Hi, we want to add a robotic lawn mower to our garden range, for families with lawns up to about 1,000 m² who don't want to mow any more. It has to stay inside a buried boundary wire and go home to the dock we already sell. We'd take 10,000 a year. Shops want it at 650 euros, so it must leave the factory at 190 or less. It'll be built under contract by a plastics moulder who assembles garden machines by hand. His biggest press takes a part of about 750 × 550 mm, and he can't wind motors or cut gears.

It should cut 24 cm wide and run an hour and a half per charge at about 75 W. I'd like 0.5 m/s on the flat and slopes up to 25°. Cutting height should go from 30 to 55 mm at least, in steps of 10 mm or finer, set by hand without tools. Keep it within 750 × 500 × 330 mm and 12 kg so it fits the carton and one person can carry it with one hand. The place they hold to carry it must take a 200 N pull. It lives outdoors all season, in sun and rain, so IPX4. Owners should be able to change blades themselves with one simple tool.

The dock has two sprung contacts, 222 mm apart and 93 mm above the ground, splayed outward by 12°. It charges a 28 V lithium pack at 1.8 A. Safety matters most: it'll be tested to IEC 60335-2-107. Anyone must be able to stop it with one push from above, the blades must stop when it's picked up, and a child mustn't be able to start it. When it runs into a tree or a garden chair it should notice, back off and not break anything.

The designer's answer:

**What the lawn asks of it**

I plan for 10.4 kg, or 102 N. On a 25° slope the pull is 102 × sin 25° = 43 N, plus about 9 N of rolling drag. At a wheel radius of 108 mm that is 52 × 0.108 / 2 = 2.8 N m per wheel. A wheel caught in a hole may see the motor's peak of 9 N m. A bump at 0.5 m/s carries ½ × 10.4 × 0.5² = 1.3 J. The carrying place must take 200 N.

**Where things go**

1. *Two driven rear wheels and two front casters.* The rear wheels steer by their difference in speed. Four driven wheels would climb better, but two more gearmotors of 650 g bring the mower to 11.7 kg, right under the 12 kg limit, and cost too much.

2. *The cutter between axle and casters,* 235 mm ahead of the axle. A swivelling caster passes the blade tips by about 21 mm (203.6 between centres, less 62.5 and 119.8).

3. *A sealed chassis inside a loose shell.* A fixed body with switch strips would need long seals and many contacts. Here the whole shell is the bumper. It stands on four rubber posts and can move 7 mm back and 6 mm forward. Magnets in it move past Hall sensors inside the chassis, so nothing pierces the seal. The posts give an estimated 1.2 N/mm each, which absorbs about 0.1 J of the 1.3 J. The shell therefore lands on the deck, which is the real stop.

**Driving and holding the wheels**

4. *Bought 42 mm brushless gearmotors, 100:1, in line across the tub.* They are rated at 4 N m against the 2.8 needed. From the middle outward, 14 mm of space, 92 of gearmotor, 62 of housing and gap and 46 of wheel make 214 mm, so the shell is 451 wide without wheel brakes.

5. *Own bearings for each wheel.* With 51 N at the wheel's middle, the outer 6901 bearing carries 51 × 62 / 15 = 211 N, far below its static rating of about 1.4 kN. The gearbox only supplies torque, through a slotted joint.

6. *A steel hexagon moulded into each wheel.* On the shaft's two flats, 9 N m presses with up to about 90 MPa, and ASA yields at about half of that. On a hexagon 24 mm across it falls to about 8 MPa.

**Cutting, and setting the height**

7. *Three small swinging blades on a disc,* not one rigid bar. They fold back from a stone, and each pulls outward with only 22 N at 2,900 rpm. The motor drives the disc directly: 0.2 N m × 304 rad/s = 61 W. A 3 mm hex key changes a blade.

8. *One dial, less than a turn.* A motorised height would cost a drive and a sensor. A fine screw of 4 mm lead would need ten turns for 40 mm. One moulded thread of 48 mm lead does it in 300°, so a pointer can show nine heights from 25 to 65 mm. Such a steep thread runs back by itself, so a sprung ball holds each notch. At an estimated 19 N, on 45° flanks and a 20 mm radius, it holds 0.38 N m; about 1.2 kg of cutter asks for 0.09.

**Carrying, stopping, starting**

9. *Handle and stop in one place.* A console bridges a dish in the deck, and the red stop bar lies in the bridge. Two switches in series stand diagonally under it, so a push at either end or edge opens one. A magnetic key completes the same loop; without it the motors have no supply. A latch cuts them off without the controller.

10. *Casters that drop.* Each stem slides down 15 mm. That lets it follow hollows, and beyond 10 mm a Hall sensor reports a lift. A tilt sensor on the main board covers the tail. It must let a 25° slope pass, though, so the axle can rise 378 × sin 25° = 160 mm with the blades turning. The rear wheels need a sensor that notices when they lose their load; its place has to be worked out. The model below still lacks this and the later changes; sensor, wheel brakes, start code, detent and rounded corners hold up its release.

**Power and leads**

11. *A 7S2P lithium pack, 6 Ah,* behind the axle, reached from below through a gasketed cover with four screws. The charging plates sit in the nose at the dock's spacing. Their leads join one black cable, which enters the tub's floor through a gland. The cutter's lead has a loop for the height travel.

**How each family is made**

At 10,000 a year, moulding wins. A thermoformed shell would need its windows trimmed and its post sockets and screw bosses glued in.

- Shell, deck, console, trim, stop bar, plate surrounds, contact covers, wheel bodies and wheel covers: moulded ASA, for the sun. Dial and security key: ABS. The shell is one shot and, at about 660 × 451 mm, fits the press's 750 × 550; its charging windows need slides.
- Tub, disc cover, battery cover and height guide: PP-GF30, for stiffness. The tub needs slides for the drive sockets.
- Lids: PC.
- Disc, motor cup, yoke, height screw, post keepers and axle housings: PA6-GF30. The housings' bearing seats are bored after moulding.
- Cup cap and caster bushes: acetal, because they slide. Caster wheels: PA6 halves, welded.
- Treads, posts, bellows and caster caps: pressed EPDM.
- Shafts, rods and dial spindle turned from stainless; wheel drivers sintered; caster stems bent; blades stamped, hardened and ground; hub turned from aluminium.
- Seals and pads die-cut from foam, the keypad from PET film.
- Charging plates stamped from brass and nickel-plated; springs coiled; hinge pins cut from wire and knurled; blade screws headed.
- Circuit boards: FR4, etched and soldered.
- Bought: motors, pack, bearings, shaft seals, switches and the other screws.

**Building it by hand**

1. Fit caster bushes, gland, vent and bellows to the tub.
2. Build the height unit on the bench and lower it in.
3. Push in both wheel drives, then the caster stems.
4. Mount the boards and plug in the leads.
5. Dress the deck with panel, console, rear lid and trim.
6. Lay the rim seal, plug in the deck's leads and close the chassis with 14 screws. Test for leaks through the tail port with the open bores blanked and the bellows clamped to the motor cup, then plug it.
7. Fit detent, dial, front lid and wheels, then disc cover, hub and disc.
8. Lower the shell, join its charging leads and screw its posts from below. The battery goes in last.

For service, four screws free the shell, once its charging leads are parted, and four the battery cover. The disc cover comes off without loosening the motor.

**Against the brief**

- Size 660 × 451 × 292 mm, mass 10.4 kg: met as drawn, against 750 × 500 × 330 mm and 12 kg. The wheel brakes add to width and mass, which must then be checked against 500 mm and 12 kg.
- Cut 24 cm: met, 240 mm across the tips.
- Height: met, 25 to 65 mm in steps of 5, by hand, where 30 to 55 in steps of 10 were asked.
- Speed 0.5 m/s: met. The motors' rated 4,400 rpm / 100 = 44 rpm, and 44 / 60 × 2π × 0.108 m = 0.50 m/s; the flat asks for only an eighth of their rated torque.
- 25° slope: torque met, 2.8 N m against 4 rated. Grip is to be tested; if the rear wheels carry two thirds of the weight, they need a friction coefficient of about 0.75.
- Run time 1.5 h at 75 W: met with 3 Ah cells. 7 × 3.6 V × 6 Ah = 151 Wh gives 2.0 h, which leaves something for ageing and for holding the wheel brakes open. Cells of 2 Ah, the same size, would give 101 Wh and only 1.3 h.
- 1,000 m²: two runs a day sweep 2 × 2.0 h × 432 m²/h = 1,730 m². The wandering path overlaps, so even coverage is to be tested.
- 200 N at the handle: about 22 MPa in the bridge and up to 54 N on each of four screws; the whole path is to be tested.
- Dock: spacing 222 mm, height 93 mm and splay 12° met; 6 Ah at 1.8 A takes at least 3.3 h.
- Boundary wire and the way home: two coils on a board across the nose sense the wire; to be tested.
- IPX4, bump behaviour and IEC 60335-2-107, with blade stopping time and reach to the blades: to be tested.
- One push to stop, lift sensing, key: provided, but for a lift at the tail; their response is to be tested. The key stops a child only while it is out. Left in for daily mowing, it lets anyone press start, so starting also needs a code on the keypad, which isn't worked out yet.
- Blade change with one tool: met, with the 3 mm hex key; the nuts are pressed into the disc.
- 190 euros: not costed; parts and assembly must be priced before release. Hand-set height, two drives and bought gearmotors serve it; wheel brakes, the tail's sensor and larger cells add to the cost.

Trade-offs, all still open:

- There is no parking brake; shorted windings and gear drag hold the mower, so it may creep on a slope. A stopped mower could creep into someone, so each wheel motor needs a spring-applied brake. The 14 mm behind it are too short for one, so the drives must move outward, for which the width limit leaves (500 − 451) / 2 = 24 mm a side.
- A hard upward knock on the cutter can push the dial out of its notch. The detent needs a stiffer spring or steeper notches, sized for that knock.
- The blades stay about 100 mm inside the shell's sides, and up to 130 mm once the drives move outward, which leaves an uncut strip along walls. The buyer has yet to say whether owners may trim that by hand.
- The styled creases and most screw-boss roots stay sharp, and will be the first places to crack. In the carrying path a crack drops the mower, so the console's four bosses and the deck's fourteen need rounded roots, and so do the bridge's sides where they meet the console's beams. The console's bosses run into its sloping sides and the deck's stand over the edge of its flange, so room for the radii has still to be worked out. The shell's sharp creases and boss roots take the bumps, and need radii too.

design.py (build123d, millimetres) builds the pieces and their assembly, and ends with product, the parts list, where each made piece names the folder of its shop programs. Its other words: bodies: what moves as one, the first standing still; joins: how the copies of a body hold; joints: a tree, each at 0 in the pose drawn; stops: copies that meet at the end of a range; couples: gears, screws, belts and cables; followers: pushed along until they touch; rolls: how it runs on the floor; springs: their two ends; cables: drawn only; order: each copy with the way it comes from, and how far; show: about six seconds of the product at work; along: threaded on before the wire is fixed; slings: cloth or cord fast to two bodies; bends: pressed aside as the other moves; yearly: how many are made in a year; spec: the ratings, loads, sizes and flows of such a product; drives: what moves each axis; tools: tool points with their payload. Part 1 of 4:

FILE: design.py
"""Robotic lawn mower, 24 cm cut. x forward, y left, z up; the origin is on the ground under the rear axle."""
import functools
import math

from build123d import *


# Inside corners of mouldings: from what angle they count as sharp, and their radii between walls and at ribs.
sharp_angle, wall_radius, rib_radius = 50, 1.2, 0.7
shut_off = 3.2  # an edge along which the halves of a mould shut on each other leans so far

# ---------------------------------------------------------------- shell
# Character lines (x, y, z) of the left half, from the nose backward; each list of lines runs from the skirt upward.
shell_wall = 3
skirt_z = 45
bumper_lines = [
    [(501, 0, 20), (499, 55, 20), (492, 110, 20), (478, 162, 20), (458, 199, 20), (426, 220, 20), (385, 226, 20), (325, 226.5, 20), (225, 226.5, 20)],
    [(498, 0, 80), (496, 55, 80), (489, 109, 82), (475, 159, 86), (454, 195, 93), (423, 216, 102), (385, 222, 111), (325, 222.5, 118), (225, 222.5, 128)],
    [(495, 0, 124), (493, 54, 124), (485, 106, 125), (470, 151, 128), (447, 181, 133), (418, 196, 139), (383, 203, 148), (325, 205, 160), (225, 206, 181)],
    [(462, 0, 156), (460, 48, 157), (453, 88, 160), (442, 114, 165), (426, 131, 170), (404, 140, 175), (378, 147, 180), (325, 156, 188), (225, 162, 204)],
    [(400, 0, 206), (398, 25, 206), (394, 48, 206), (388, 64, 206), (378, 76, 206), (366, 84, 206), (350, 90, 206), (315, 98, 206), (225, 104, 206)]]
bumper_blends = [7, 6, 0]
shoulder_facets = [[(286, 167, 188), (312, 205, 163), (284, 222, 122)], [(284, 222, 122), (269, 225, 45), (243, 185, 143)]]
shoulder_knee = (243, 185, 143)
hood_lines = [
    [(494, 0, 20), (491, 58, 20), (481, 120, 20), (460, 156, 20), (416, 170, 20), (335, 183, 20), (226, 196, 20), (140, 202, 20), (85, 204, 20), (30, 205, 20)],
    [(490, 0, 118), (487, 57, 119), (475, 114, 124), (452, 144, 138), (411, 156, 151), (334, 170, 166), (225, 183, 172), (140, 190, 171), (85, 194, 170), (30, 197, 168)],
    [(468, 0, 173), (465, 54, 174), (454, 101, 179), (434, 124, 188), (400, 135, 199), (333, 145, 216), (224, 156, 233), (140, 167, 241), (85, 175, 236), (30, 180, 216)],
    [(420, 0, 196), (418, 34, 197), (412, 58, 200), (400, 72, 206), (378, 82, 214), (322, 93, 228), (220, 104, 243), (140, 112, 247), (85, 116, 241), (30, 118, 224)],
    [(380, 0, 255), (378, 18, 255), (374, 32, 255), (366, 42, 255), (350, 50, 255), (310, 58, 255), (218, 68, 255), (140, 72, 255), (85, 74, 255), (30, 74, 255)]]
hood_blends = [5, 5, 0]
# The wheel arch: lines over the wheel from front to rear, from the outside inward.
arch_lines = [
    [(100, 226, 20), (93, 226, 108), (82, 226, 154), (54, 226, 186), (25, 226, 199), (0, 226, 202), (-29, 226, 197), (-59, 226, 179), (-80, 226, 153), (-90, 226, 120), (-100, 226, 20)],
    [(146, 211, 20), (138, 211, 110), (123, 211, 175), (80, 209, 222), (38, 208, 239), (0, 208, 244), (-43, 208, 239), (-87, 207, 216), (-118, 206, 183), (-134, 206, 140), (-145, 206, 20)],
    [(162, 174, 20), (155, 174, 112), (138, 174, 182), (86, 176, 232), (40, 176, 251), (0, 175, 257), (-48, 172, 251), (-95, 170, 228), (-129, 168, 191), (-147, 168, 141), (-156, 168, 20)],
    [(166, 108, 20), (160, 108, 114), (145, 108, 192), (96, 108, 255), (44, 108, 280), (0, 108, 286), (-55, 107, 280), (-106, 105, 252), (-139, 102, 204), (-154, 100, 144), (-161, 100, 20)],
    [(140, 84, 20), (134, 84, 112), (120, 84, 180), (80, 84, 230), (36, 84, 250), (0, 84, 253), (-44, 84, 246), (-84, 84, 222), (-113, 84, 185), (-128, 84, 138), (-135, 84, 20)]]
arch_blends = [4, 16, 3]
scoop_lines = [
    [(185, 70, 190), (135, 70, 232), (90, 70, 258), (38, 70, 279), (-20, 70, 281), (-80, 70, 277), (-170, 70, 268)],
    [(185, 165, 165), (135, 165, 207), (90, 165, 226), (38, 165, 239), (-20, 163, 241), (-80, 160, 236), (-170, 158, 226)],
    [(185, 186, 200), (135, 186, 240), (90, 186, 260), (38, 186, 273), (-20, 186, 275), (-80, 186, 271), (-170, 186, 262)]]
tail_lines = [
    [(-165, 0, 20), (-163, 45, 20), (-155, 82, 20), (-136, 118, 20)],
    [(-159, 0, 172), (-157, 45, 172), (-148, 82, 172), (-128, 116, 172)],
    [(-124, 0, 246), (-122, 43, 246), (-113, 78, 246), (-94, 108, 246)]]
sill_rows = [(104, 222.5, 215.5, 106, 121), (300, 222.5, 217, 101, 120)]  # x, y at the skirt, y and z of its edge, z where it meets the waist
waist_y = 186
# Lower edge of the lip round the top opening, from the nose backward, and the points at which it has corners.
opening_line = [(442, 0, 178), (440, 32, 179), (434, 62, 182), (390, 86, 196), (310, 109, 213), (205, 126, 227), (100, 135, 231), (46, 108, 243), (-30, 99, 243), (-86, 94, 238),
                (-120, 86, 222), (-131, 46, 221), (-134, 0, 221)]
opening_corners = [2, 6, 7, 10]
lip_lean = 0.5
arch_cut = [(111, skirt_z), (106, 110), (96, 155), (67, 192), (33, 208), (0, 212), (-38, 206), (-74, 184), (-99, 149)]  # its front edge leans 3 degrees at least, where the mould shuts
tail_edge = [(-132, 145), (-149, 124), (-200, 112)]
grip_notch = [(54, 100), (50, 140), (40, 150), (33, 177), (24, 184)]  # y, z
posts = [(330, 142), (-80, 128)]  # rubber posts that carry the shell
post_z, post_height = (140, 170), 50  # their feet, in front and behind
post_waist, post_collar, post_plug = 13, (22, 4), (16, 8)  # diameters and heights
post_insert, insert_flange, post_pocket = (5, 7, 8), (11, 1), 9  # thread, outside and length; the flange that the screw clamps to the tub; depth for the screw's tip
keeper_screw_x, keeper_t, keeper_grip = 17, 4, 3.5  # the keeper squeezes the post's collar to its grip
lead_clip, clip_band = (484, 0, 112), (5, 10, 1.2, 10.5)  # its screw; bore, width, thickness, and from bore to screw
float_travel = (-7, 6)  # backward and forward, until the shell meets the deck
bump_magnet, bump_magnet_size = (260, 135, 187), (10, 10)  # ahead of its sensor, where the field changes fastest
contact_at, contact_turn = (486.9, 111, 93), (12, 5)  # the middle of a charging plate; its yaw and lean
surround, contact_draft = (58, 27), 14  # the window is cored along x
plate, plate_t = (52, 21), 0.8
plate_tab, tab_rib_x = (6.3, 5.8, 14.5), (22.6, 24.1)  # a 6.3 blade: width, depth, where it ends; the rib that it is folded over
contact_screws = [(22, 7.8), (-22, 7.8)]
contact_rib = (34, -6.2)  # two ribs behind each plate: place along it, and depth
contact_cover, lead_grip = (80, 34, -11), 2.2  # length, height, floor; what is left for the lead between cover and rib

# ---------------------------------------------------------------- deck (upper chassis)
deck_wall = 2.5
rim_z = 140
rim_line = [(458, 0), (456, 50), (432, 86), (426, 124), (412, 136), (392, 136), (370, 116), (300, 122), (155, 150), (100, 148), (50, 122), (-42, 120), (-60, 104), (-116, 98), (-138, 60), (-140, 0)]
deck_lines = [
    [(447, 0, 163), (445, 49, 163), (426, 80, 168), (421, 118, 168), (409, 129, 168), (394, 129, 169), (368, 108, 176), (300, 113, 196), (157, 138, 215), (102, 136, 219),
     (52, 114, 226), (-40, 104, 230), (-58, 94, 229), (-106, 85, 217), (-123, 56, 216), (-125, 0, 216)],
    [(430, 0, 180), (427, 46, 181), (420, 58, 183), (412, 64, 185), (403, 69, 188), (392, 72, 190), (366, 78, 195), (300, 85, 213), (160, 87, 238), (102, 87, 239),
     (52, 87, 240), (-40, 86, 239), (-60, 85, 238), (-105, 80, 231), (-119, 55, 230), (-122, 0, 230)],
    [(425, 0, 200), (422, 43, 200), (416, 55, 201), (409, 59, 202), (400, 62, 203), (390, 65, 205), (365, 72, 209), (300, 80, 227), (160, 83, 254), (102, 83, 256),
     (52, 83, 257), (-40, 82, 255), (-60, 81, 254), (-103, 77, 249), (-115, 54, 248), (-118, 0, 248)]]
seat_z = 249  # the level part of the seat on which console and rear lid lie
seat_rear = [(-150, 238), (-55, seat_z)]
seat_front = [(158, seat_z), (245, 235), (320, 217), (365, 204), (425, 194), (480, 190)]
scales = [[(174, 89), (226, 88), (226, 108), (174, 117)], [(238, 88), (286, 87), (286, 99), (238, 107)], [(297, 88), (350, 82.5), (348, 89), (297, 98)]]
scale_height = 2
buttress = [[(60, 70, 215), (168, 70, 215), (120, 134, 215)], [(98, 70, 247), (148, 70, 247), (122, 90, 247)]]
dish = (38, 140, 46, 226)  # x from, x to, half width, floor
rain_studs = [(66, 98), (78, 97)]  # on the right side
rain_z = 237
rim_screws = [(451, 77), (352, 129), (280, 137), (150, 161), (46, 133), (-51, 126), (-108, 110)]
rim_groove, rim_seal, rim_seal_t = (-3.5, 1), (-3.2, 0.7), (3.6, 2.4)  # edges of groove and seal, from the rim line; the seal's height, free and pressed
panel_well = (-88, -2, 56, 243)  # x from, x to, half width, floor
keys = [(-22, -30), (-22, 0), (-22, 30), (-52, -30), (-52, 30)]  # three lawn sizes, home, start
lamps = [(-37, -15), (-37, 15)]
key_d, lamp_d, key_switch_h = 18, 6, 13  # holes under the keypad, and the switches that reach up to it
keypad = (58, 88, 0.18)
panel_drain = (-84, -32, 6, 5)  # where its floor starts, half width and slope
panel_screws = [(-10, 15), (-64, 15)]
key_slot, key_t = (-78, 4, 16, 14), 3.4  # x, thickness, width, depth
console_screws = [(46, 61), (136, 60)]
trim_screws, trim_pad_z = [(394, 24)], 202
dial_well, dial_drain = (82, 226), 5  # diameter and floor; half the width of its drain
stop_lead, grommet_d, plug_slot = (95, 63.5), 16, (58.4, 14.4, 7.6)  # the stop lead's plug passes the deck's hole and the console's left slot; a slot drains each end of the stop bar's trough
grommet_bore, grommet_neck, grommet_groove = 3.5, 17.3, 2.1  # free sizes
bump_sensor = (250, 110.5, 192)
main_switch, switch_cut_out, rocker_tabs = (-78, 32), (19.4, 13), (0, 7)  # the common 21 x 15 rocker, 0.2 longer for a thick panel
drain_at, drain_z = (80, 0), (163, 167, 172)  # the dish drains through the tub: end of its pipe, floor and mouth of the socket

# ---------------------------------------------------------------- nose trim, lids and console
cover_wall, bevel_angle = 2.5, 30  # roof and sides meet at more than this
canopy_foot = [(421, 0, 196), (419, 30, 196), (413, 53, 197), (365, 70, 205), (300, 77, 223), (160, 80, 249), (17, 80, 250), (-65, 78, 248), (-104, 76, 245), (-114, 57, 244), (-117, 30, 244), (-118, 0, 244)]
canopy_edge = [(409, 0, 219), (407, 25, 219), (402, 44, 219), (362, 57, 230), (300, 63, 247), (160, 65, 273), (17, 66, 278), (-62, 65, 274), (-92, 62, 267), (-100, 47, 266), (-103, 24, 268), (-104, 0, 268)]
canopy_corners = [2, 8, 9]
roof_line = [(-140, 256), (-100, 270), (-50, 282), (17, 286), (95, 286), (160, 281), (245, 268), (320, 248), (365, 233), (440, 207)]
roof_radius = 275
console_x = (17, 158)
seam, swing_gap = 0.8, 1.2
window = (34, 146, 51)  # x from, x to, half width
front_pivot, rear_pivot = (368, 221), (26, 276)  # x, z
hinge_pin_d, hinge_pin_length, hinge_knurl = 4, 98, (41, 48)  # the knurl, from the middle
lid_rib_x, lid_rib_z = 336, 227  # behind the front lid's forks
block_x, tongue_y = 345, 45  # the nose trim's block between the front lid's forks; the rear lid's tongue is as wide
lid_open = (131, 115)  # front and rear
fork_radius = 13
finger_scoop = (208, 29, 287)  # x where it runs out, half width, top
bar_x, bar_y, bar_top = (71, 119), 63, 292
bridge_z = (270, 280)  # underside and top, in the middle
bar_spring_z, stop_spring = (269, 285), (10, 0.8)  # seats; outside and wire
bar_travel, bar_rim_radius = 2, 320  # the rim is flatter than the trough's floor, and lands in the middle
bar_posts_y, bar_post_z = 36, 266.5
stop_board_z, stop_screw_y = 276, 6
stop_switch_x, stop_switch_y = 15, 18.5  # the left switch lies behind the posts and the right one ahead, so the bar opens one however it tips
plunger_y, plunger_z, plunger_travel = 1.5, 8.9, 2.2  # it switches after 0.6

# ---------------------------------------------------------------- drive wheels
axle_z = 108
wheel_y, wheel_width = 168, 46  # inner face
ring_r = (84.5, 87.5)
wheel_wall, tread_groove = 3, (3, 37.5)  # the drum is sunk by one wall between two flanges
tread_key_y = (-42, 0, 42)
wheel_hollow = [(29, -5), (52, -6), (64, -17), (68, -9), (68, 9), (64, 17), (52, 6), (29, 5)]  # three in the inner face
tread_r = 98
spikes, spike_foot, spike_tip = 24, (11, 12), (4, 7)  # a row; sizes round and along the axis
spoke_rib = [(10, 1.5), (53, 6.5), (82, 40), (71, 51), (46, 18), (10, 13)]
spoke_window = [(55, 0), (71, -17), (72.8, -6.5), (72.8, 6.5), (71, 17)]
spoke_panel = [(32, -11), (42, -29), (62, -33), (69, -17), (71, 0), (69, 17), (62, 33), (42, 29), (32, 11)]  # sunk between the spokes
cap_r, cover_panel_z, cover_floor_z, web_z, cover_sheet = 23, 26, 29.5, 35.5, 2.2
hook_half = 6.4  # the cover's three snap hooks, at their roots
gate_flat_r = 83.6  # a flat on the cover's rim keeps the gate's stub off the wheel
wheel_phase = 90
shaft_d, shaft_seat = 12, (10, 8)  # the wheel's seat: diameter, across its flats
seat_play = 0.2  # it comes off the shaft's flats; the nut clamps the driver, so the wheel has no backlash
driver_flats, driver_z, driver_lip_r = 24, (3, 19), (7.5, 9.7)  # the steel hexagon in the hub, and the lips that close over its ends

# ---------------------------------------------------------------- tub (lower chassis)
tub_wall = 3
basin_line = [(446, 0), (444, 42), (404, 72), (346, 100), (298, 112), (152, 141), (101, 139), (44, 110), (-38, 110), (-56, 96), (-111, 90), (-130, 56), (-132, 0)]
floor_z, nose_floor_z, tail_floor_z, bulge_z = 107, 122, 102, 80
floor_line = [(480, nose_floor_z), (360, nose_floor_z), (338, floor_z), (42, floor_z), (18, bulge_z), (-16, bulge_z + 4), (-30, tail_floor_z), (-170, tail_floor_z)]
bulge_ribs = [-90, -45, 0, 45, 90]
bulge_rib = [(16, bulge_z + 2), (12, bulge_z), (-27, bulge_z), (-33, tail_floor_z + 1), (16, tail_floor_z + 1)]
ear_d, gusset_deep = 13, 12
floor_pips = [(426, 23), (393, 23)]
test_port = (-131, 108.5, 9)  # where the shut chassis is tested for leaks: x of its seat, z, length
axle_socket, socket_root_y, axle_screw_x = (47, 124), 108, 30.5  # bore and mouth of the socket that takes a wheel drive
ring_seat, ring_lead_in = (49.9, 2.7), (1.8, 18)  # the O-ring's bore and its width; length and angle of the lead-in before it (ISO 3601-2)
bay = (-112, -40, 66.3, 146)  # x from, x to, half width, ceiling
bay_screws = [(-58, 80), (-96, 80)]
gasket, gasket_gap, battery_pad = (6, 4), 2.9, (40, 30, 5)
hatch_z, hatch_wall, hatch_rib_x = 85, 2.6, (-18, 0, 18)  # the battery cover is a ribbed tray, stiff from end to end
bay_lead = (-92, 48)
gland_at = (430, 0)
vent_at = (160, -30)  # above the disc cover
fence_x, fence_y, fence_z = (200, 270), 80, 170  # keeps the leads off the height unit

# ---------------------------------------------------------------- wheel drives
gearbox_y = 106  # its face
gearmotor_d, gearbox_length, motor_length, gear_ratio = 42, 46, 46, 100
gearmotor_pilot, gearmotor_bolts = (25, 6.5), 35  # diameter and length; bolt circle
motor_outlet = (9, -7, 3)  # the lead leaves the rear face along the axis: its place and its sleeve's length
tang = (8, 5, 17.5)  # the gearbox's shaft: diameter, across its flats, length
tang_slot = (5.1, 9.8)  # width and depth
axle_end_y = 160
bearing, bearing_y, bearing_seat = (12, 24, 6), (126, 141), 23.95  # 6901
axle_seal = (12, 26, 7)
circlip = (11.5, 1, 1.8, 3.3, 3.3, 1.7)  # DIN 471 12 x 1: groove, thickness, band, lug, gap, eye
shaft_head, shaft_thread = (20, 114), (8, 201)  # diameter and y of each end
shaft_collar, shaft_shoulder = 15, wheel_y + driver_z[0]  # the collar bears on the inner ring, the driver on the shoulder
shaft_seat_end = wheel_y + driver_z[1] - 0.5

# ---------------------------------------------------------------- cutter, drawn at the middle of its heights
disc_at = (235, 0)
cut_height, height_travel = 45, 20
disc_r, disc_top, disc_wall = 102, 59, 3
hub_bolt_r, hub_d, hub_z = 19.5, 52, (59, 64, 74)
blade, blade_hole, blade_pitch = (35, 18, 0.6), 6.4, 18  # the common 35 x 18 mower blade
blade_pivot_r, blade_seat_z, blade_shoulder = 93, 46.8, 1
blade_bevel, blade_socket, blade_thread = 20, (3, 2), 12
blade_nut, blade_nut_z = (7, 3.2, 1.8), 51.3  # lock nut M4: flats, hexagon, collar; the floor of its pocket
cover_r, guard_r, guard_angle, guard_z = 98, 135, 38, (43, 67)
cutter_motor = (57, 52, 86)  # diameter, length, z of its face
cutter_bolt_r, cutter_shaft = 19, (8, 10)
cup_r, cup_z = 36.5, (83, 188)
cover_screw_r, cover_seat_z = 20.5, 73  # the disc cover hangs on four bosses under the cup
tower_r, tower_z = 56, 138
guide_z, guide_screw_r = 139.2, 67
rod_y, rod_d, rod_thread, ear_z = 64, 8, 11, 166
bush_seat = 10  # reamed H7, as the bushes ask
rod_hole, rod_play = 5.2, 1  # the right rod stands in a slot, and is set to the carrier
large_washer = (5.3, 15, 1.2)  # ISO 7093 M5
cap_screw_x, nut_z, nut_play = 44, (186.6, 190.6), 0.15
cutter_lead = (28.5, 160)  # radius and angle of its notch in the cap
yoke_z, yoke_half, yoke_skirt = 216, 22.5, 5
dial_swing, dial_steps = 150, 8  # less than one turn from the lowest cut to the highest, in steps of 5
screw_lead = 360 * height_travel / dial_swing
ramp_r, ramp_t, ramp_sweep, ramp_phase = 19, 4, 352, 90  # the screw's one thread
screw_core_d, screw_z = 17, (162, yoke_z - 0.2)
spindle_d, spindle_top, spindle_flat, flat_length = 10, 246, 3.5, 17
spindle_knurl, clip_groove = (168, 208), (8, 1.05)  # DIN 6799 8
dial_thread, dial_screw_z = 9, 248.6  # M4, deep
dial_d, dial_z = 68, (228, 251)
dial_sheet, pointer_r, pointer_angle = 2.2, (38.5, 40.3), 6  # the pointer is also the stop lug
detent_r, detent_ball, detent_spring = 20, 8, (7.6, 0.9)  # the spring's outside and wire
detent_track, notch_width = (5, 1.5), 6  # width and height

# ---------------------------------------------------------------- casters
caster_at = (403, 115)
caster_r, caster_width, caster_hub, trail = 37.5, 50, 20, 25
stem_d, stem_bend_r = 10, 12
stem_path = [(0, 0, 150), (0, 0, 88), (-8, 42, 82), (-trail, 42, caster_r), (-trail, -caster_hub - 0.4, caster_r)]
socket_z, caster_drop = 110, 15  # a caster follows the lawn's hollows, and counts as lifted from 10
caster_bush, caster_seat = (10.4, 12.12, 10, 18), 11.92  # bore, outside, length, flange; it is pressed in and still loose on the stem
top_bush_z = stem_path[0][2] - caster_drop - 1
stem_thread = 13  # M5, deep
caster_collar, caster_cap = (19, 22.4, 5), (21.6, 1.5, 158)  # bore, outside, height; bore, wall, ceiling

# ---------------------------------------------------------------- boards and battery
board_t = 1.6
main_board, main_z, main_screws = (132, 170), 157, [(60, 58), (-60, 58)]
coil_board, coil_at, coil_screw_y = (28, 112), (396, 135), 38
hall_board, hall_holes, lift_z = (42, 14), (18, 30), 161  # the holes lie so far behind the sensor
panel_board, panel_x = (62, 80), -37
stop_board, stop_pads = (38, 52), (9, 8)
hall_middle, hall_plug_x, coil_plug_x, panel_plug_y = (-15, 0), -9, -8, -8
battery = (68, 130, 40.4)  # 7S2P 18650
# Sockets on the main board: kind, x, y, turn
sockets = {"battery": ("Battery plug", -58, 28, 90), "charge": ("Charge plug", 58, 34, 90), "cutter": ("Motor plug", 56, 4, 270), "left": ("Motor plug", -22, 76, 0), "right": ("Motor plug", -22, -76, 180),
           "panel": ("Panel plug", -59, -20, 90), "coil": ("Signal plug", 59, -30, 90), "stop": ("Signal plug", -50, 78, 0), "rain": ("Sensor plug", -50, -78, 0),
           "lift left": ("Sensor plug", 44, 78, 0), "lift right": ("Sensor plug", 44, -78, 0), "bump left": ("Sensor plug", 24, 78, 0), "bump right": ("Sensor plug", 24, -78, 0)}
plug_sizes = {"Pack plug": (9.6, 9.6, 20), "Battery plug": (15.8, 8.5, 16.5), "Charge plug": (7.9, 8.5, 16.5), "Motor plug": (15.7, 8.3, 17.5), "Panel plug": (32.4, 5.8, 9.8), "Signal plug": (12.4, 5.8, 9.8), "Sensor plug": (9.9, 5.8, 9.8)}

# ================================================================ modelling helpers
def both_sides(half, closed=False):
    """A left half line and its mirror image as one line; the first point (and in a closed line the last) lies in the middle."""
    right = [(p[0], -p[1], *p[2:]) for p in half[1:-1 if closed else None]][::-1]
    return half + right if closed else right + half


def corners_of(half, corners):
    """The corner numbers of a closed line, from those of its left half."""
    count = 2 * len(half) - 2
    return sorted({*corners, *((count - k) % count for k in corners)})


def inward(grid, wall, closed, caps):
    """Moves each point of a net of lines inward by wall, mitred. The first and last line stay in their planes, square to caps."""
    middle = sum((p for line in grid for p in line), Vector()) / (len(grid) * len(grid[0]))
    count = len(grid[0])

    def normals(i, j):
        along = [(grid[i][(j + s) % count] - grid[i][j]) * s for s in (-1, 1) if closed or 0 <= j + s < count]
        across = [(grid[i + s][j] - grid[i][j]) * s for s in (-1, 1) if 0 <= i + s < len(grid)]
        return [a.cross(b).normalized() for a in along for b in across]

    sense = math.copysign(1, sum(n.dot(middle - p) for i, line in enumerate(grid) for j, p in enumerate(line) for n in normals(i, j)))
    moved = []
    for i, line in enumerate(grid):
        moved.append([])
        for j, p in enumerate(line):
            faces = normals(i, j)
            if caps and i in (0, len(grid) - 1):
                faces = [n - caps * n.dot(caps) for n in faces]
            shift = Vector()
            for _ in range(14):
                shift += sum((n * (wall * sense - n.dot(shift)) for n in faces), Vector()) / len(faces)
            moved[-1].append(p + shift)
    return moved


def line_through(points, steps, corners=None):
    """A closed wire: a spline and its chord, or with corners, splines and straights from corner to corner."""
    count, edges = len(points), []
    spans = [(0, count - 1), (count - 1, count)] if corners is None else zip(corners, [*corners[1:], corners[0] + count])
    for a, b in spans:
        run = [points[k % count] for k in range(a, b + 1)]
        at = [sum(steps[k % count] for k in range(a, m)) for m in range(a, b + 1)]
        edges.append(Edge.make_line(*run) if b == a + 1 else Edge.make_spline(run, parameters=at))
    return Wire(edges)


def skin(lines, wall=0.0, blends=(), corners=None, caps=(0, 0, 1)):
    """A solid ruled from line to line, with its creases rounded over blends; with wall, the room inside it."""
    grid = [[Vector(p) for p in line] for line in lines]
    count = len(grid[0])
    steps = [sum((line[(j + 1) % count] - line[j]).length for line in grid) / len(grid) for j in range(count)]
    if wall:
        grid = inward(grid, wall, corners is not None, Vector(caps))
    strips, start = [], grid[0]
    for before, line, after, blend in zip(grid, grid[1:], grid[2:], [*blends, *[0] * len(grid)]):
        if not blend:
            strips.append([start, line])
            start = line
            continue
        reach = [min(blend, 0.45 * (a - p).length, 0.45 * (b - p).length) for a, p, b in zip(before, line, after)]
        low, high = ([p + (q - p).normalized() * r for p, q, r in zip(line, other, reach)] for other in (before, after))
        strips += [[start, low], [low, [(a + p * 2 + b) / 4 for a, p, b in zip(low, line, high)], high]]
        start = high
    strips.append([start, grid[-1]])
    faces = [Face(line_through(grid[k], steps, corners)) for k in (0, -1)]
    for strip in strips:
        faces += Shell.make_loft([line_through(line, steps, corners) for line in strip], ruled=len(strip) == 2).faces()
    return Solid(Shell(faces)).fix()


def widened(line, by, lift=0.0, z=None):
    """A closed line (anticlockwise) moved outward in plan, and up."""
    out = []
    for a, p, b in zip([line[-1], *line], line, [*line[1:], line[0]]):
        u, v = (Vector(q[1] - r[1], r[0] - q[0]).normalized() for q, r in ((p, a), (b, p)))
        way = (u + v) / (1 + u.dot(v))
        out.append((p[0] + way.X * by, p[1] + way.Y * by, p[2] + lift if z is None else z))
    return out


def behind(points, by=0.0):
    """All that lies behind the plane through three points, moved forward by so much."""
    a, b, c = map(Vector, points)
    normal = (b - a).cross(c - a).normalized()
    normal *= -math.copysign(1, normal.X)
    return Solid.make_box(900, 900, 500, Plane(a - normal * by, z_dir=normal)).moved(Location(-Plane(a, z_dir=normal).x_dir * 450 - Plane(a, z_dir=normal).y_dir * 450))


def across(wire, half=400.0):
    """An outline in the XZ plane, drawn out to both sides."""
    return Solid.extrude(Face(wire).moved(Location((0, -half, 0))), (0, 2 * half, 0))


def xz(points):
    return [Vector(x, 0, z) for x, z in points]


def straights(points):
    return [Edge.make_line(a, b) for a, b in zip(points, points[1:])]


def pair(solid):
    return [solid, solid.mirror(Plane.XZ)]


def cuboid(x0, x1, y0, y1, z0, z1):
    return Solid.make_box(x1 - x0, y1 - y0, z1 - z0, Plane((x0, y0, z0)))


def pin(x, y, z0, z1, d, draft=0.6):
    """A round boss or core pin, d across at z0, tapering toward z1."""
    length = abs(z1 - z0)
    base = Plane((x, y, z0), x_dir=(1, 0, 0), z_dir=(0, 0, z1 - z0))
    if not draft:
        return Solid.make_cylinder(d / 2, length, base)
    return Solid.make_cone(d / 2, d / 2 - length * math.tan(math.radians(draft)), length, base)


def rod(start, way, d, length):
    return Solid.make_cylinder(d / 2, length, Plane(start, z_dir=way))


def faceted(low, high):
    """The solid between two polygons whose sides are parallel, edge for edge."""
    sides = [[a, b, d, c] for a, b, c, d in zip(low, [*low[1:], low[0]], high, [*high[1:], high[0]])]
    return Solid(Shell([Face(Wire.make_polygon(outline)) for outline in (low, high, *sides)])).fix()


def prism(outline, z0, z1, draft=1.0, by=0.0):
    """A polygon (anticlockwise), widened by so much at z0, tapering toward z1."""
    less = abs(z1 - z0) * math.tan(math.radians(draft))
    return faceted(widened(outline, by, z=z0), widened(outline, by - less, z=z1))


def pad(x0, x1, y0, y1, z0, z1, radius=0.0, draft=1.0):
    """A rectangular pad or pocket with round corners, of these sizes at z0, tapering toward z1."""
    if not radius:
        return prism([(x0, y0), (x1, y0), (x1, y1), (x0, y1)], z0, z1, draft)
    with BuildPart() as block:
        with BuildSketch(Plane(((x0 + x1) / 2, (y0 + y1) / 2, z0), x_dir=(1, 0, 0), z_dir=(0, 0, z1 - z0))):
            RectangleRounded(x1 - x0, y1 - y0, radius)
        extrude(amount=abs(z1 - z0), taper=draft)
    return block.part.solid()


def section_of(profile, radii=None):
    """A face in the XZ plane through (x, z) points; radii rounds the corners with those numbers."""
    face = Face(Wire.make_polygon(xz(profile)))
    for number, radius in (radii or {}).items():
        face = face.fillet_2d(radius, [face.vertices().sort_by_distance(xz(profile)[number])[0]])
    return face


def turned(profile, radii=None):
    """A profile of (radius, z) points, revolved about z."""
    return Solid.revolve(section_of(profile, radii), 360, Axis.Z)


def creases(shape, z0=-1000.0, z1=1000.0, sense=1, least=sharp_angle):
    """The sharp inside edges of a shape whose middles lie from z0 to z1; with sense -1, the sharp outside edges."""
    met = {}
    for face in shape.faces():
        for edge in face.edges().filter_by(lambda e: e.length > 0.01 and z0 - 0.01 < (e @ 0.5).Z < z1 + 0.01):
            met.setdefault(edge, []).append((face.normal_at(edge @ 0.5), edge % 0.5))
    shared = [(edge, *faces) for edge, faces in met.items() if len(faces) == 2]
    return ShapeList(edge for edge, (a, way), (b, _) in shared if a.get_angle(b) > least and sense * b.cross(a).dot(way) > 0)


def eased(shape, radius, z0=-1000.0, z1=1000.0, sense=1):
    """The solid with these edges rounded."""
    solid = shape.solid()
    return solid.fillet(radius, creases(solid, z0, z1, sense)).solid()


def cove(room, edges, radius):
    """The bead that rounds the inside corner all round a room's ceiling, along these edges of it."""
    sections = []
    for edge in Wire(edges).order_edges():
        count = math.ceil(edge.length / 25)
        for spot in (edge @ (k / count) for k in range(count)):
            normals = [face.normal_at(spot) for face in room.faces() if face.distance_to(spot) < 0.01]
            up, out = (sum((n for n in normals if (n.Z > 0.8) == ceiling), Vector()).normalized() for ceiling in (True, False))
            centre, middle = spot - (up + out) * radius / (1 + up.dot(out)), (up + out).normalized()
            start, end = (centre + way * (radius + 0.2) for way in (up, out))
            sections.append(Wire([Edge.make_three_point_arc(start, centre + middle * radius, end), *straights([end, spot + middle, start])]))
    return Solid(Shell([face for ends in zip(sections, [*sections[1:], sections[0]]) for face in Shell.make_loft(ends, ruled=True).faces()])).fix()


def tapped_hole(d, pitch, deep):
    """It runs up from z = 0, and is drilled 3 beyond its thread."""
    core = (d - pitch) / 2
    return turned([(0, 0), (d / 2, 0), (d / 2, deep), (core, deep), (core, deep + 3), (0, deep + 3 + 0.6 * core)])


def polar(radius, angle, x=0.0, y=0.0):
    return x + radius * math.cos(math.radians(angle)), y + radius * math.sin(math.radians(angle))


def mirrored(spots):
    return [(x, side * y) for x, y in spots for side in (1, -1)]


def hexagon(flats):
    return [polar(flats / math.sqrt(3), 60 * k) for k in range(6)]


# ================================================================ shell
def bumper_body(wall):
    """The nose and both front shoulders, which end in two facets each."""
    body = skin([both_sides(line) for line in bumper_lines], wall, bumper_blends)
    upper, lower = shoulder_facets
    ends = [behind([upper[1], upper[2], shoulder_knee], wall).fuse(behind(lower, wall)) & cuboid(150, 400, 120, 300, 0, 300)]
    return body.cut(*pair(ends[0].solid()))


def arch_body(wall):
    """The left wheel arch, with the scoop between its ridge and the top opening."""
    floor = [[(x, y, z - wall * k) for x, y, z in line] for line, k in zip(scoop_lines, (1.1, 1.3, 1.6))]
    steps = [(Vector(a) - Vector(b)).length for a, b in zip(floor[1], floor[1][1:])]
    sections = []
    for line in floor:
        curve = Edge.make_spline([Vector(p) for p in line], parameters=[sum(steps[:k]) for k in range(len(line))])
        (x0, y0, _), (x1, y1, _) = line[0], line[-1]
        sections.append(Wire([curve, *straights([line[-1], (x1, y1, 330), (x0, y0, 330), line[0]])]))
    return skin(arch_lines, wall, arch_blends, caps=(0, 1, 0)).cut(Solid.make_loft(sections, ruled=True))


def sill_body(wall):
    sections = []
    for x, y_skirt, y_edge, z_edge, z_waist in sill_rows:
        flare, rise = (y_skirt - y_edge) / (z_edge - skirt_z), (z_waist - z_edge) / (y_edge - waist_y)
        half = [(y_skirt + flare * 27 - wall, skirt_z - 27), (y_edge - wall * 0.9, z_edge - wall * 0.7), (waist_y - 20, z_waist + rise * 20 - wall * 1.2)]
        sections.append(Wire.make_polygon([(x, y, z) for y, z in half] + [(x, -y, z) for y, z in half[::-1]]))
    return Solid.make_loft(sections, ruled=True)


def opening_body(wall):
    """The funnel of the top opening. With wall, it goes round the back and the lower edge of the lip."""
    edge, corners = both_sides(opening_line, True), corners_of(opening_line, opening_corners)
    out = wall * math.hypot(1, lip_lean)
    lines = [widened(edge, out + 45 * lip_lean, z=330), widened(edge, out + 44 * lip_lean, 44), widened(edge, out, 0)]
    if wall:
        lines[-1] = widened(edge, out - wall * lip_lean * 0.6, -wall * 0.6)
        lines.append(widened(edge, -4, -wall * 0.6 - 0.5))
    return skin([*lines, widened(edge, -7 if wall else 0, z=165 if wall else 160)], corners=corners)


def below_skirt(lift=0.0):
    """All that lies under the shell's lower edge."""
    arch, tail = (xz([(x, z + lift) for x, z in line]) for line in (arch_cut, tail_edge))
    rest = [arch[-1], *tail, *xz([(-260, tail_edge[-1][1]), (-260, -60), (600, -60), (600, skirt_z + lift)]), arch[0]]
    notch = [(-125, y, z + lift) for y, z in grip_notch]
    notch = Solid.extrude(Face(Wire.make_polygon(notch + [(x, -y, z) for x, y, z in notch[::-1]])), (-135, 0, 0))
    return across(Wire([Edge.make_spline(arch), *straights(rest)])).fuse(notch)


@functools.cache
def shell_body(wall):
    """The shell as one solid; with wall, the room inside it."""
    tail = skin([both_sides(line) + [(-40, side * line[-1][1], line[-1][2]) for side in (1, -1)] for line in tail_lines], wall, [30], corners=[0, 6, 7, 8])
    hood = skin([both_sides(line) for line in hood_lines], wall, hood_blends)
    body = hood.fuse(bumper_body(wall)).fuse(sill_body(wall)).fuse(*pair(arch_body(wall))).fuse(tail)
    return body.cut(opening_body(wall))


def make_shell():
    outer, room = shell_body(0), shell_body(shell_wall)
    long = creases(room, 2 * skirt_z, sense=-1).filter_by(lambda edge: edge.length > 100 and abs((edge @ 0.5).Y) > 1 and outer.is_inside(edge @ 0.5))
    room = room.fillet(shell_wall / 2, long)  # behind the lip, the arches' ridges and the sills
    with BuildPart() as shell:
        add(outer.cut(below_skirt()))
        add(room.cut(*shell_sockets()), mode=Mode.SUBTRACT)
        add(pair(contact_window()), mode=Mode.SUBTRACT)
    return shell.part


def contact_plane(side=1):
    """The outer face of the nose at a charging plate: x along it, y up, z outward."""
    yaw, lean = contact_turn
    x, y, z = contact_at
    out = Vector(1, 0, 0).rotate(Axis.Y, -lean).rotate(Axis.Z, yaw * side)
    return Plane((x, y * side, z), x_dir=Vector(0, 1, 0).rotate(Axis.Z, yaw * side), z_dir=out)


def contact_window(reach=4):
    long, high = surround
    recess = pad(-long / 2 - 0.3, long / 2 + 0.3, -high / 2 - 0.3, high / 2 + 0.3, -1.2, reach, 5.3, -contact_draft)
    window = pad(-long / 2 + 1.3, long / 2 - 1.3, -high / 2 + 1.3, high / 2 - 1.3, -1.2, -6, 3.7, contact_draft)
    return recess.fuse(window).moved(contact_plane().location)


def post_feet():
    return [(x, side * y, z) for (x, y), z in zip(posts, post_z) for side in (1, -1)]


def keeper_z(foot):
    return foot + post_height - keeper_grip


def shell_sockets():
    """Sockets for the rubber posts and the bump magnets, bosses for the keepers and the lead's clip, and the ribs behind the charging plates."""
    along, depth = contact_rib
    ribs = [faceted(*[[(x - w, y, depth), (x + w, y, depth), (x + w, y, 2), (x - w, y, 2)] for y, w in ((-19, 0.7), (50, 1.4))]).moved(contact_plane(side).location) for x in (along, -along) for side in (1, -1)]
    sockets = [pin(x, y, z + post_height, 275, post_plug[0] + 4.4, -0.5).cut(pin(x, y, z + post_height, 280, post_plug[0], 0.5)) for x, y, z in post_feet()]
    spots = [lead_clip, *[(x + way * keeper_screw_x, y, keeper_z(z)) for x, y, z in post_feet() for way in (1, -1)]]
    bosses = [pin(x, y, z, z + 50, 8.4, -0.5).cut(pin(x, y, z, z + 55, 3.5, 0.5)) for x, y, z in spots]
    x, y, z = bump_magnet
    d, high = bump_magnet_size
    return ribs + sockets + bosses + [pin(x, v, z, 250, d + 4, -0.5).cut(pin(x, v, z, z + high, d + 0.3, 0.5), pin(x, v, z + high - 1, 255, d - 1.2, 0.5)) for v in (y, -y)]


def make_shell_post():
    """Its foot is screwed to the tub; its plug stands in the shell's socket, and the keeper clamps its collar."""
    waist, collar, plug = post_waist / 2, post_collar[0] / 2, post_plug[0] / 2
    neck, top = post_height - post_collar[1], post_height + post_plug[1]
    barrel, flange, length = post_insert[1] / 2, insert_flange[0] / 2, post_insert[2]
    with BuildPart() as post:
        with BuildSketch(Plane.XZ):
            Polygon((0, post_pocket), (2.6, post_pocket), (2.6, length), (barrel, length), (barrel, insert_flange[1]), (flange, insert_flange[1]), (flange, 0), (10, 0), (10, 9), (waist, 15), (waist, neck - 0.6), (waist + 0.6, neck),
                    (collar, neck), (collar, post_height), (plug, post_height), (plug, top - 2), (plug - 1, top), (0, top), align=None)
        revolve(axis=Axis.Z)
    return post.part


def make_post_keeper():
    """It slips over the post's waist; the face on z = 0 bears on the collar and on the shell's two bosses."""
    slot = post_waist + 1.4
    with BuildPart() as keeper:
        with BuildSketch():
            Polygon((keeper_screw_x + 6, 2.5), (5, 14), (-5, 14), (-keeper_screw_x - 6, 2.5), (-keeper_screw_x - 6, -2.5), (-5, -14), (5, -14), (keeper_screw_x + 6, -2.5), align=None)
            with Locations((0, -10)):
                SlotCenterToCenter(20, slot, rotation=90, mode=Mode.SUBTRACT)
            with GridLocations(2 * keeper_screw_x, 0, 2, 1):
                Circle(2.3, mode=Mode.SUBTRACT)
        extrude(amount=-keeper_t, taper=1)
    return keeper.part


def make_surround():
    long, high = surround
    with BuildPart() as frame:
        add(pad(-long / 2, long / 2, -high / 2, high / 2, -1.2, 1.2, 5, 3))
        add(pad(-long / 2 + 1.5, long / 2 - 1.5, -high / 2 + 1.5, high / 2 - 1.5, -1.2, -2.6, 3.5, contact_draft))
        add([pin(x, y, -2, contact_cover[2], 6.4) for x, y in mirrored(contact_screws)])
        add([pin(x, y, contact_cover[2], -2, 2.3) for x, y in mirrored(contact_screws)], mode=Mode.SUBTRACT)
        anvil = pad(*tab_rib_x, -plate_tab[0] / 2, plate_tab[0] / 2, -2, 1.2 + plate_t - plate_tab[1])
        add([anvil, anvil.mirror(Plane.YZ)])
        with BuildSketch(Plane.XY.offset(1.2)):
            RectangleRounded(plate[0] + 0.4, plate[1] + 0.4, 3.2)
        extrude(amount=-plate_t, mode=Mode.SUBTRACT)
        with BuildSketch(Plane.XY.offset(1)):  # slots for the plate's tabs
            with GridLocations(plate[0] - 1.7, 0, 2, 1):
                Rectangle(2.1, plate_tab[0] + 0.3)
        extrude(amount=-4, mode=Mode.SUBTRACT)
    return frame.part


def open_tab_depth():
    _, deep, end = plate_tab
    return deep - 2 * plate_t + math.pi / 2 * 1.5 * plate_t + plate[0] / 2 - 2 * plate_t - end


def make_charging_plate(folded=True):
    """Its face lies on z = 0; both tabs are folded over behind the surround, and the outer one takes the lead's receptacle."""
    long, high = plate
    wide, deep, end = plate_tab
    loop = deep if folded else 20
    with BuildPart() as contact:
        with BuildSketch():
            RectangleRounded(long, high, 3)
            with GridLocations(long, 0, 2, 1):
                Rectangle(5, wide + 2, mode=Mode.SUBTRACT)  # reliefs beside the tabs' bends
        extrude(amount=-plate_t)
        with BuildSketch(Plane.XZ) as section:
            with Locations((0, -loop / 2)):
                RectangleRounded(long, loop, 2 * plate_t)
                RectangleRounded(long - 2 * plate_t, loop - 2 * plate_t, plate_t, mode=Mode.SUBTRACT)
            with Locations((0, -deep / 2 if folded else -open_tab_depth())):
                Rectangle(2 * end if folded else long + 2, 20, align=(Align.CENTER, Align.MAX), mode=Mode.SUBTRACT)
        extrude(section.sketch, amount=wide / 2, both=True)
    return contact.part


def make_contact_cover():
    long, high, floor = contact_cover
    with BuildPart() as cover:
        add(pad(-long / 2, long / 2, -high / 2, high / 2, contact_rib[1], floor - 2, 6, 8))
        add(pad(-long / 2 + 2, long / 2 - 2, -high / 2 + 2, high / 2 - 2, contact_rib[1], floor, 4, 8), mode=Mode.SUBTRACT)
        fillet(creases(cover.part), 1)
        add([pin(x, y, floor + 1, floor - 3, 3.3) for x, y in mirrored(contact_screws)], mode=Mode.SUBTRACT)
        add(pad(-long / 2 - 2, long / 2 + 2, -2, 2, 0, floor + 1, 0, 3), mode=Mode.SUBTRACT)  # the lead leaves at either end
        add([pad(x - 0.7, x + 0.7, -4, 4, floor - 1, contact_rib[1] - lead_grip) for x in (contact_rib[0], -contact_rib[0])])  # they pinch it against the shell's rib
    return cover.part


# ================================================================ deck
def rim(by, z):
    return widened(both_sides(rim_line, True), by, z=z)


def rim_band(inner, outer, z0, z1, taper=0.1):
    """A band that follows the rim line, tapering from z0 to z1."""
    hole, whole = (faceted(rim(by, z0), rim(by + way * taper, z1)) for by, way in ((inner, 1), (outer, -1)))
    return whole.cut(hole)


def above_seat(lift=0.0):
    rear, front = (xz([(x, z + lift) for x, z in line]) for line in (seat_rear, seat_front))
    rest = [front[-1], *xz([(seat_front[-1][0], 340), (seat_rear[0][0], 340)]), *rear, front[0]]
    return across(Wire([Edge.make_spline(front), *straights(rest)]), 200)


def deck_skin(wall, blend=0.0):
    lines = [rim(0.2, rim_z - 6), rim(-0.2, rim_z + 6), *[both_sides(line, True) for line in deck_lines]]
    return skin([*lines, widened(lines[-1], -2, z=285)], wall, [0, blend], list(range(len(lines[0]))))


@functools.cache
def deck_body(wall):
    """The deck as one solid, with its scales, buttresses, dish and wells; with wall, the room inside it."""
    raised = deck_skin(wall - scale_height)
    pads = [raised & prism(outline, 185, 250, 2, 1.2 - wall * 0.8) for outline in scales]
    fins = pair(skin(buttress, wall, corners=[0, 1, 2]).moved(Location((0, 0, -wall))))
    body = deck_skin(wall, wall).fuse(*(side for p in pads for side in pair(p.solid()))).fuse(*fins).cut(above_seat(-wall))
    x0, x1, half, floor = dish
    wells = [pad(x0 - wall, x1 + wall, -half - wall, half + wall, 252, floor - wall, 14 + wall, 12), pin(*disc_at, 252, dial_well[1] - wall, dial_well[0] + 2 * wall + 3, 3)]
    x0, x1, half, floor = panel_well
    wells.append(pad(x0 - wall, x1 + wall, -half - wall, half + wall, 252, floor - wall, 8 + wall, 5))
    x, y, half, slope = panel_drain  # both wells drain on to the outside of the deck
    wells.append(pad(-45, wall, -half - wall, half + wall, -wall, 12, 0, -8).moved(Pos(x, y, floor) * Rot(0, -slope, 0)))
    wells.append(pad(30, 60, -dial_drain - wall, dial_drain + wall, dial_well[1] - wall, 236, 0, -8).moved(Pos(*disc_at, 0)))
    (x0, y0), (x1, y1) = rain_studs
    flats = [pad(x0 - 8.5 + wall, x1 + 8.5 - wall, -y0 - 8.5 + wall, -y1 + 8.5 - wall, 222, rain_z - wall, 8 - wall, 3)]
    flats += [pin(x, y, 192, trim_pad_z - wall, 17 - 2 * wall, 3) for x, y in mirrored(trim_screws)]
    if not wall:
        wells[:3] = [eased(well, wall_radius, z1=panel_well[3], sense=-1) for well in wells[:3]]
    return body.cut(*wells).fuse(*flats)


def key_pocket(wall):
    x, thick, wide, deep = key_slot
    top = panel_well[3]
    return pad(x - thick / 2 - wall, x + thick / 2 + wall, -wide / 2 - wall, wide / 2 + wall, top - 1 if wall else top + 1, top - deep - wall, wall, 0.6)

def deck_holes():
    """Everything that is cored from above."""
    panel_z = panel_well[3]
    holes = [pin(x, y, panel_z + 2, panel_z - 4, key_d, 1) for x, y in keys] + [pin(x, y, panel_z + 2, panel_z - 4, lamp_d, 1) for x, y in lamps]
    holes += [pin(x, y, seat_z + 1, seat_z - 4, 4.6) for x, y in mirrored(console_screws)] + [pin(x, y, trim_pad_z + 1, trim_pad_z - 4, 4.6) for x, y in mirrored(trim_screws)]
    holes += [pin(x, -y, rain_z + 1, rain_z - 4, 4.2) for x, y in rain_studs] + [pin(*stop_lead, seat_z + 1, seat_z - 4, grommet_d + 0.05)]
    holes += [pin(*disc_at, dial_well[1] + 1, dial_well[1] - 2.4, 13.3), pin(*disc_at, dial_well[1], dial_well[1] - 6, 10.4), key_pocket(0)]
    (x, y), (long, wide) = main_switch, switch_cut_out
    holes += [cuboid(x - wide / 2, x + wide / 2, y - long / 2, y + long / 2, panel_z - 4, panel_z + 1), pin(*drain_at, dish[3] + 1, drain_z[0] - 1, 9)]
    return holes


def dial_angles():
    """Where the dial's pointer and ball stand at each cutting height; at the middle one they point backward."""
    return [180 + dial_swing * (2 * k / dial_steps - 1) for k in range(dial_steps + 1)]


def dial_track():
    """The notched track of the detent and the rib that stops the pointer, on the floor of the dial's well."""
    (wide, high), floor, half = detent_track, dial_well[1], notch_width / 2
    track = turned([(detent_r - wide / 2, floor - 1), (detent_r + wide / 2, floor - 1), (detent_r + wide / 2 - 0.3, floor + high), (detent_r - wide / 2 + 0.3, floor + high)])
    notch = pad(detent_r - wide - 1, detent_r + wide + 1, -half, half, floor + high, floor, 0, 45)
    reach = 180 - dial_swing - pointer_angle
    stop = turned([(35.6, floor - 1), (38.8, floor - 1), (38.6, floor + 6), (35.8, floor + 6)]) & prism([(0, 0), polar(60, -reach), polar(60, reach)], floor - 1, floor + 7, 0.5)
    return [solid.moved(Pos(*disc_at, 0)) for solid in (track.cut(*[notch.rotate(Axis.Z, angle) for angle in dial_angles()]), stop)]


def panel_board_z():
    """The board's upper face: its switches end just under the keypad."""
    return panel_well[3] - key_switch_h - 0.3


def deck_room():
    """The room in the deck, rounded where its seat meets the sides, the dish and the dial's well."""
    room, seat = deck_body(deck_wall).solid(), above_seat(-deck_wall)
    plain = deck_skin(deck_wall).cut(seat).solid()
    wells = creases(room, dial_well[1], seat_z, -1).filter_by(lambda edge: abs((edge @ 0.5).Y) < dish[2] + 5 and dish[0] - 5 < (edge @ 0.5).X < disc_at[0] + dial_well[0])
    ceiling = creases(plain, sense=-1).filter_by(lambda edge: seat.distance_to(edge @ 0.5) < 0.01)
    return room.fillet(wall_radius, wells).cut(cove(plain, ceiling, 2))


def make_deck():
    flange_z = rim_z + 5
    with BuildPart() as deck:
        add(deck_body(0).cut(cuboid(-200, 520, -200, 200, 100, rim_z + rim_seal_t[1])))  # the wall's foot is the tongue that presses the seal
        add(prism(rim(0, 0), flange_z, flange_z + deck_wall, 3, 7))
        add(rim_band(4.5, 7.25, flange_z + 0.5, rim_z, 0.05) & prism(rim(0, 0), rim_z, flange_z + 1, 1, 7.1))
        fillet(creases(deck.part, flange_z + deck_wall, flange_z + deck_wall), wall_radius)
        fillet(creases(deck.part, flange_z, flange_z), rib_radius)
        add([pin(x, y, rim_z, rim_z + 18, 11.5, 3) for x, y in mirrored(rim_screws)])
        add(deck_room(), mode=Mode.SUBTRACT)
        add([pin(x, y, rim_z, rim_z + 15.5, 3.4) for x, y in mirrored(rim_screws)], mode=Mode.SUBTRACT)
        panel_z = panel_well[3] - deck_wall
        add([pin(x, y, panel_z + 1, panel_board_z(), 6.5) for x, y in mirrored(panel_screws)])
        add([pin(x, y, panel_board_z(), panel_z, 2.3) for x, y in mirrored(panel_screws)], mode=Mode.SUBTRACT)
        add(dial_track())
        add([rib(polar(35, angle, *disc_at), polar(40.5, angle, *disc_at), dial_well[1] + 1, dial_well[1] - 0.4, 1.3) for angle in dial_angles()], mode=Mode.SUBTRACT)  # a tick for each 5 of height
        add([key_pocket(2), pin(*disc_at, dial_well[1] - 1, dial_well[1] - 4.5, 18, 2), pin(*drain_at, dish[3] - 1, drain_z[0], 13.6)])
        x, y, z = bump_sensor
        feet = mirrored([(x - reach, y) for reach in hall_holes])
        add([pin(px, py, 235, z + board_t, 7, 0.5) & deck_body(deck_wall / 2) for px, py in feet])
        add([pin(px, py, z + board_t, z + 14, 2.3) for px, py in feet], mode=Mode.SUBTRACT)
        add(deck_holes(), mode=Mode.SUBTRACT)
    return deck.part


# ================================================================ nose trim, lids, console and stop bar
def roof(drop=0.0):
    """All that lies under the crowned roof, lowered by drop."""
    sag = roof_radius - math.sqrt(roof_radius ** 2 - 110 ** 2)
    sections = []
    for x, z in roof_line:
        left, right = Vector(x, 110, z - sag - drop), Vector(x, -110, z - sag - drop)
        sections.append(Wire([Edge.make_three_point_arc(left, (x, 0, z - drop), right), *straights([right, (x, -110, 150), (x, 110, 150), left])]))
    return Solid.make_loft(sections)


@functools.cache
def canopy_sides(wall):
    """Trim, lids and console share one bevelled side."""
    foot, edge = (both_sides(line, True) for line in (canopy_foot, canopy_edge))
    low, high = ([tuple(Vector(p) + (Vector(q) - Vector(p)) * k) for p, q in zip(foot, edge)] for k in (-0.5, 1.6))
    return skin([widened(low, 1, z=170), low, high, widened(high, -1, z=310)], wall, corners=corners_of(canopy_foot, canopy_corners))


@functools.cache
def canopy(wall):
    return (canopy_sides(wall) & roof(wall * 1.03)).solid()


def fork_end(gap):
    """All that lies ahead of the front lid's forks."""
    x, z = front_pivot
    reach = fork_radius + gap
    low, slope = Vector(x, 0, z) + Vector(reach, 0, 0).rotate(Axis.Y, 60), Vector(-45, 0, 0).rotate(Axis.Y, -30)
    tip = Vector(x + reach, 0, z)
    arc = Edge.make_three_point_arc(low, Vector(x, 0, z) + Vector(reach, 0, 0).rotate(Axis.Y, 30), tip)
    return across(Wire([arc, *straights([tip, Vector(x + reach + 2, 0, 260), Vector(460, 0, 260), Vector(460, 0, 160), Vector((low + slope).X, 0, 160), low + slope, low])]), 120)


def trim_body(wall):
    x = front_pivot[0]
    block = pad(block_x + wall, 400, -tongue_y + wall, tongue_y - wall, 185, 250, 0, 0.5)
    nose = fork_end(seam) if not wall else cuboid(x + fork_radius + seam + 1 + wall, 460, -120, 120, 160, 260).fuse(fork_end(seam + wall))
    return (canopy(wall) & block.fuse(nose)).solid()


def trim_marks():
    """The badge recess, the lamp slot and the row of vents."""
    top = roof(0.6)
    badge = pad(block_x + 4, block_x + 28, -40, 40, 250, 220, 6, 1).cut(top)
    lamp = pad(382, 391, -24, 24, 240, 210, 4.4, 1).cut(roof(1.2))
    back = prism(both_sides(canopy_foot, True), 190, 220, 1, -2)
    vents = [pad(410, 430, y - 1, y + 1, 212, 197.5, 0, 1).cut(back) for y in [5 * k - 27.5 for k in range(12)]]
    return [badge, lamp, *vents]


def hinge_bore(pivot, d):
    return rod((pivot[0], -100, pivot[1]), (0, 1, 0), d, 200)


def make_nose_trim():
    with BuildPart() as trim:
        add(trim_body(0) & above_seat())
        add(trim_body(cover_wall), mode=Mode.SUBTRACT)
        fillet(creases(trim.part, least=bevel_angle), wall_radius)
        add([pin(x, y, 240, trim_pad_z, 9.2, 0.5) & canopy(cover_wall / 2) for x, y in mirrored(trim_screws)])
        add([pin(x, y, trim_pad_z, trim_pad_z + 17, 3.4) for x, y in mirrored(trim_screws)], mode=Mode.SUBTRACT)
        add(trim_marks(), mode=Mode.SUBTRACT)
        add(pair(pad(block_x, front_pivot[0] + 1.5, tongue_y + 0.3, 90, 212, 195)), mode=Mode.SUBTRACT)  # no feather edge under the forks
        x, z = front_pivot
        fork = (canopy(0) & cuboid(block_x, x, tongue_y + 0.1, 90, z - 6, 260)).solid()
        add(pair(fork.rotate(Axis((x, 0, z), (0, 1, 0)), lid_open[0])), mode=Mode.SUBTRACT)  # the lands on which the open lid lies
        add(hinge_bore(front_pivot, hinge_pin_d - 0.03), mode=Mode.SUBTRACT)
    return trim.part


def finger_hood(wall):
    """The raised grip at the front lid's rear edge."""
    x, half, top = finger_scoop
    sections = []
    for at, y, z in ((console_x[1] - 8, half, top + 2), (x + 14, half - 8, top - 17)):
        y, z = y - wall * 0.6, z - wall * 1.04
        sections.append(Wire.make_polygon([(at, -y - 16, z - 22), (at, y + 16, z - 22), (at, y, z), (at, -y, z)]))
    return Solid.make_loft(sections, ruled=True)


def front_lid_body(wall):
    return canopy(wall).fuse(finger_hood(wall))


def fork_ribs():
    """A cheek inside each fork, and a rib between the cheeks."""
    x, z = lid_rib_x, lid_rib_z
    cheek = pad(x - 4, front_pivot[0] + fork_radius + 2, tongue_y + 0.2, tongue_y + 2.8, 246, 200, 0, 0.6) & above_seat(2)
    ribs = [*pair(cheek.solid()), pad(x - 1.2, x + 1.2, -tongue_y - 1.5, tongue_y + 1.5, 246, z, 0, 0.6)]
    return [piece & canopy(cover_wall / 2) for piece in ribs]


def make_front_lid():
    with BuildPart() as lid:
        add(front_lid_body(0) & above_seat())
        add(front_lid_body(cover_wall), mode=Mode.SUBTRACT)
        add(fork_ribs())
        add(cuboid(-200, console_x[1] + seam, -120, 120, 150, 320), mode=Mode.SUBTRACT)
        fillet(creases(lid.part, least=bevel_angle), wall_radius)
        add(fork_end(0), mode=Mode.SUBTRACT)
        add(cuboid(block_x - 1.5, 400, -tongue_y - 0.2, tongue_y + 0.2, 180, 260), mode=Mode.SUBTRACT)
        add(hinge_bore(front_pivot, hinge_pin_d + 0.3), mode=Mode.SUBTRACT)
    return lid.part


def tongue_body(wall):
    """The rear lid's tongue, rounded about its pin."""
    x, z = rear_pivot
    r, half = 9.5 - wall, tongue_y - 0.6 - wall
    centre = Vector(x, 0, z)
    arc = [centre + Vector(r, 0, 0).rotate(Axis.Y, -a) for a in (3, 50, 100)]
    low = z - 5 - 3 * bool(wall)
    outline = Wire([Edge.make_three_point_arc(*arc), *straights([arc[2], Vector(x - 16 - wall, 0, z + r - 0.5), Vector(x - 16 - wall, 0, low), Vector(x + r + 0.3, 0, low), arc[0]])])
    return across(outline, half) & prism([(0, -half), (50, -half), (50, half), (0, half)], z - 9, z + 14, 1, -0.01)


def rear_lid_body(wall):
    sections = [Wire.make_polygon([(x + wall, -y + wall, z), (-92, -y + wall, z), (-92, y - wall, z), (x + wall, y - wall, z)]) for x, y, z in ((-122, 45, 238), (-120.4, 44, 261 - wall))]
    return canopy(wall).fuse(Solid.make_loft(sections, ruled=True))


def make_rear_lid():
    with BuildPart() as lid:
        add(rear_lid_body(0) & above_seat())
        add([rear_lid_body(cover_wall), cuboid(console_x[0] - swing_gap, 500, -120, 120, 150, 320)], mode=Mode.SUBTRACT)
        fillet(creases(lid.part), wall_radius)
        add((tongue_body(0) & roof(0.3)).cut(tongue_body(cover_wall) & roof(cover_wall + 0.3)))
        add(hinge_bore(rear_pivot, hinge_pin_d + 0.3), mode=Mode.SUBTRACT)
    return lid.part


def arched(top, x0=-50, x1=250, radius=roof_radius):
    """All that lies under an arch across the mower whose crown is at top."""
    return rod((x0, 0, top - radius), (1, 0, 0), 2 * radius, x1 - x0)


def bridge_pocket(wall):
    """The trough in which the stop bar lies; with wall, the bridge round it."""
    x0, x1 = bar_x
    gap = 0.6 + wall
    return pad(x0 - gap, x1 + gap, -bar_y - gap, bar_y + gap, 296, 255, 4 + wall, 0.5).cut(arched(bridge_z[0] + cover_wall - wall))


def bridge_span():
    """The bridge between the console's beams, seen from above."""
    gap = 1.1 + cover_wall
    return pad(bar_x[0] - gap, bar_x[1] + gap, -window[2] - 3.5, window[2] + 3.5, 240, 285, 0, 0.7)


def finger_room():
    """The way under the bridge."""
    gap = 1.1 + cover_wall  # its sides lean where the mould shuts
    return pad(bar_x[0] - gap, bar_x[1] + gap, -window[2] - 3, window[2] + 3, bridge_z[0] + 1, 240, 0, -shut_off) & arched(bridge_z[0])


def console_body(wall):
    """The console's two side beams and cross members; with wall, the room inside them."""
    x0, x1, half = window
    frame = canopy(wall) & pad(console_x[0] + wall, console_x[1] - wall, -120, 120, 240, 300, 0, 0.5)
    openings = [pad(x0 - wall, x1 + wall, -half - wall, half + wall, 290, 235, 9 + wall, 3), pad(0, x0 + 12, -tongue_y - wall, tongue_y + wall, 290, 265 - wall, 0, 1),
                pad(x1 - 12, 175, -38 - wall, 38 + wall, 290, 270 - wall, 0, 8)]
    return frame.cut(*openings)
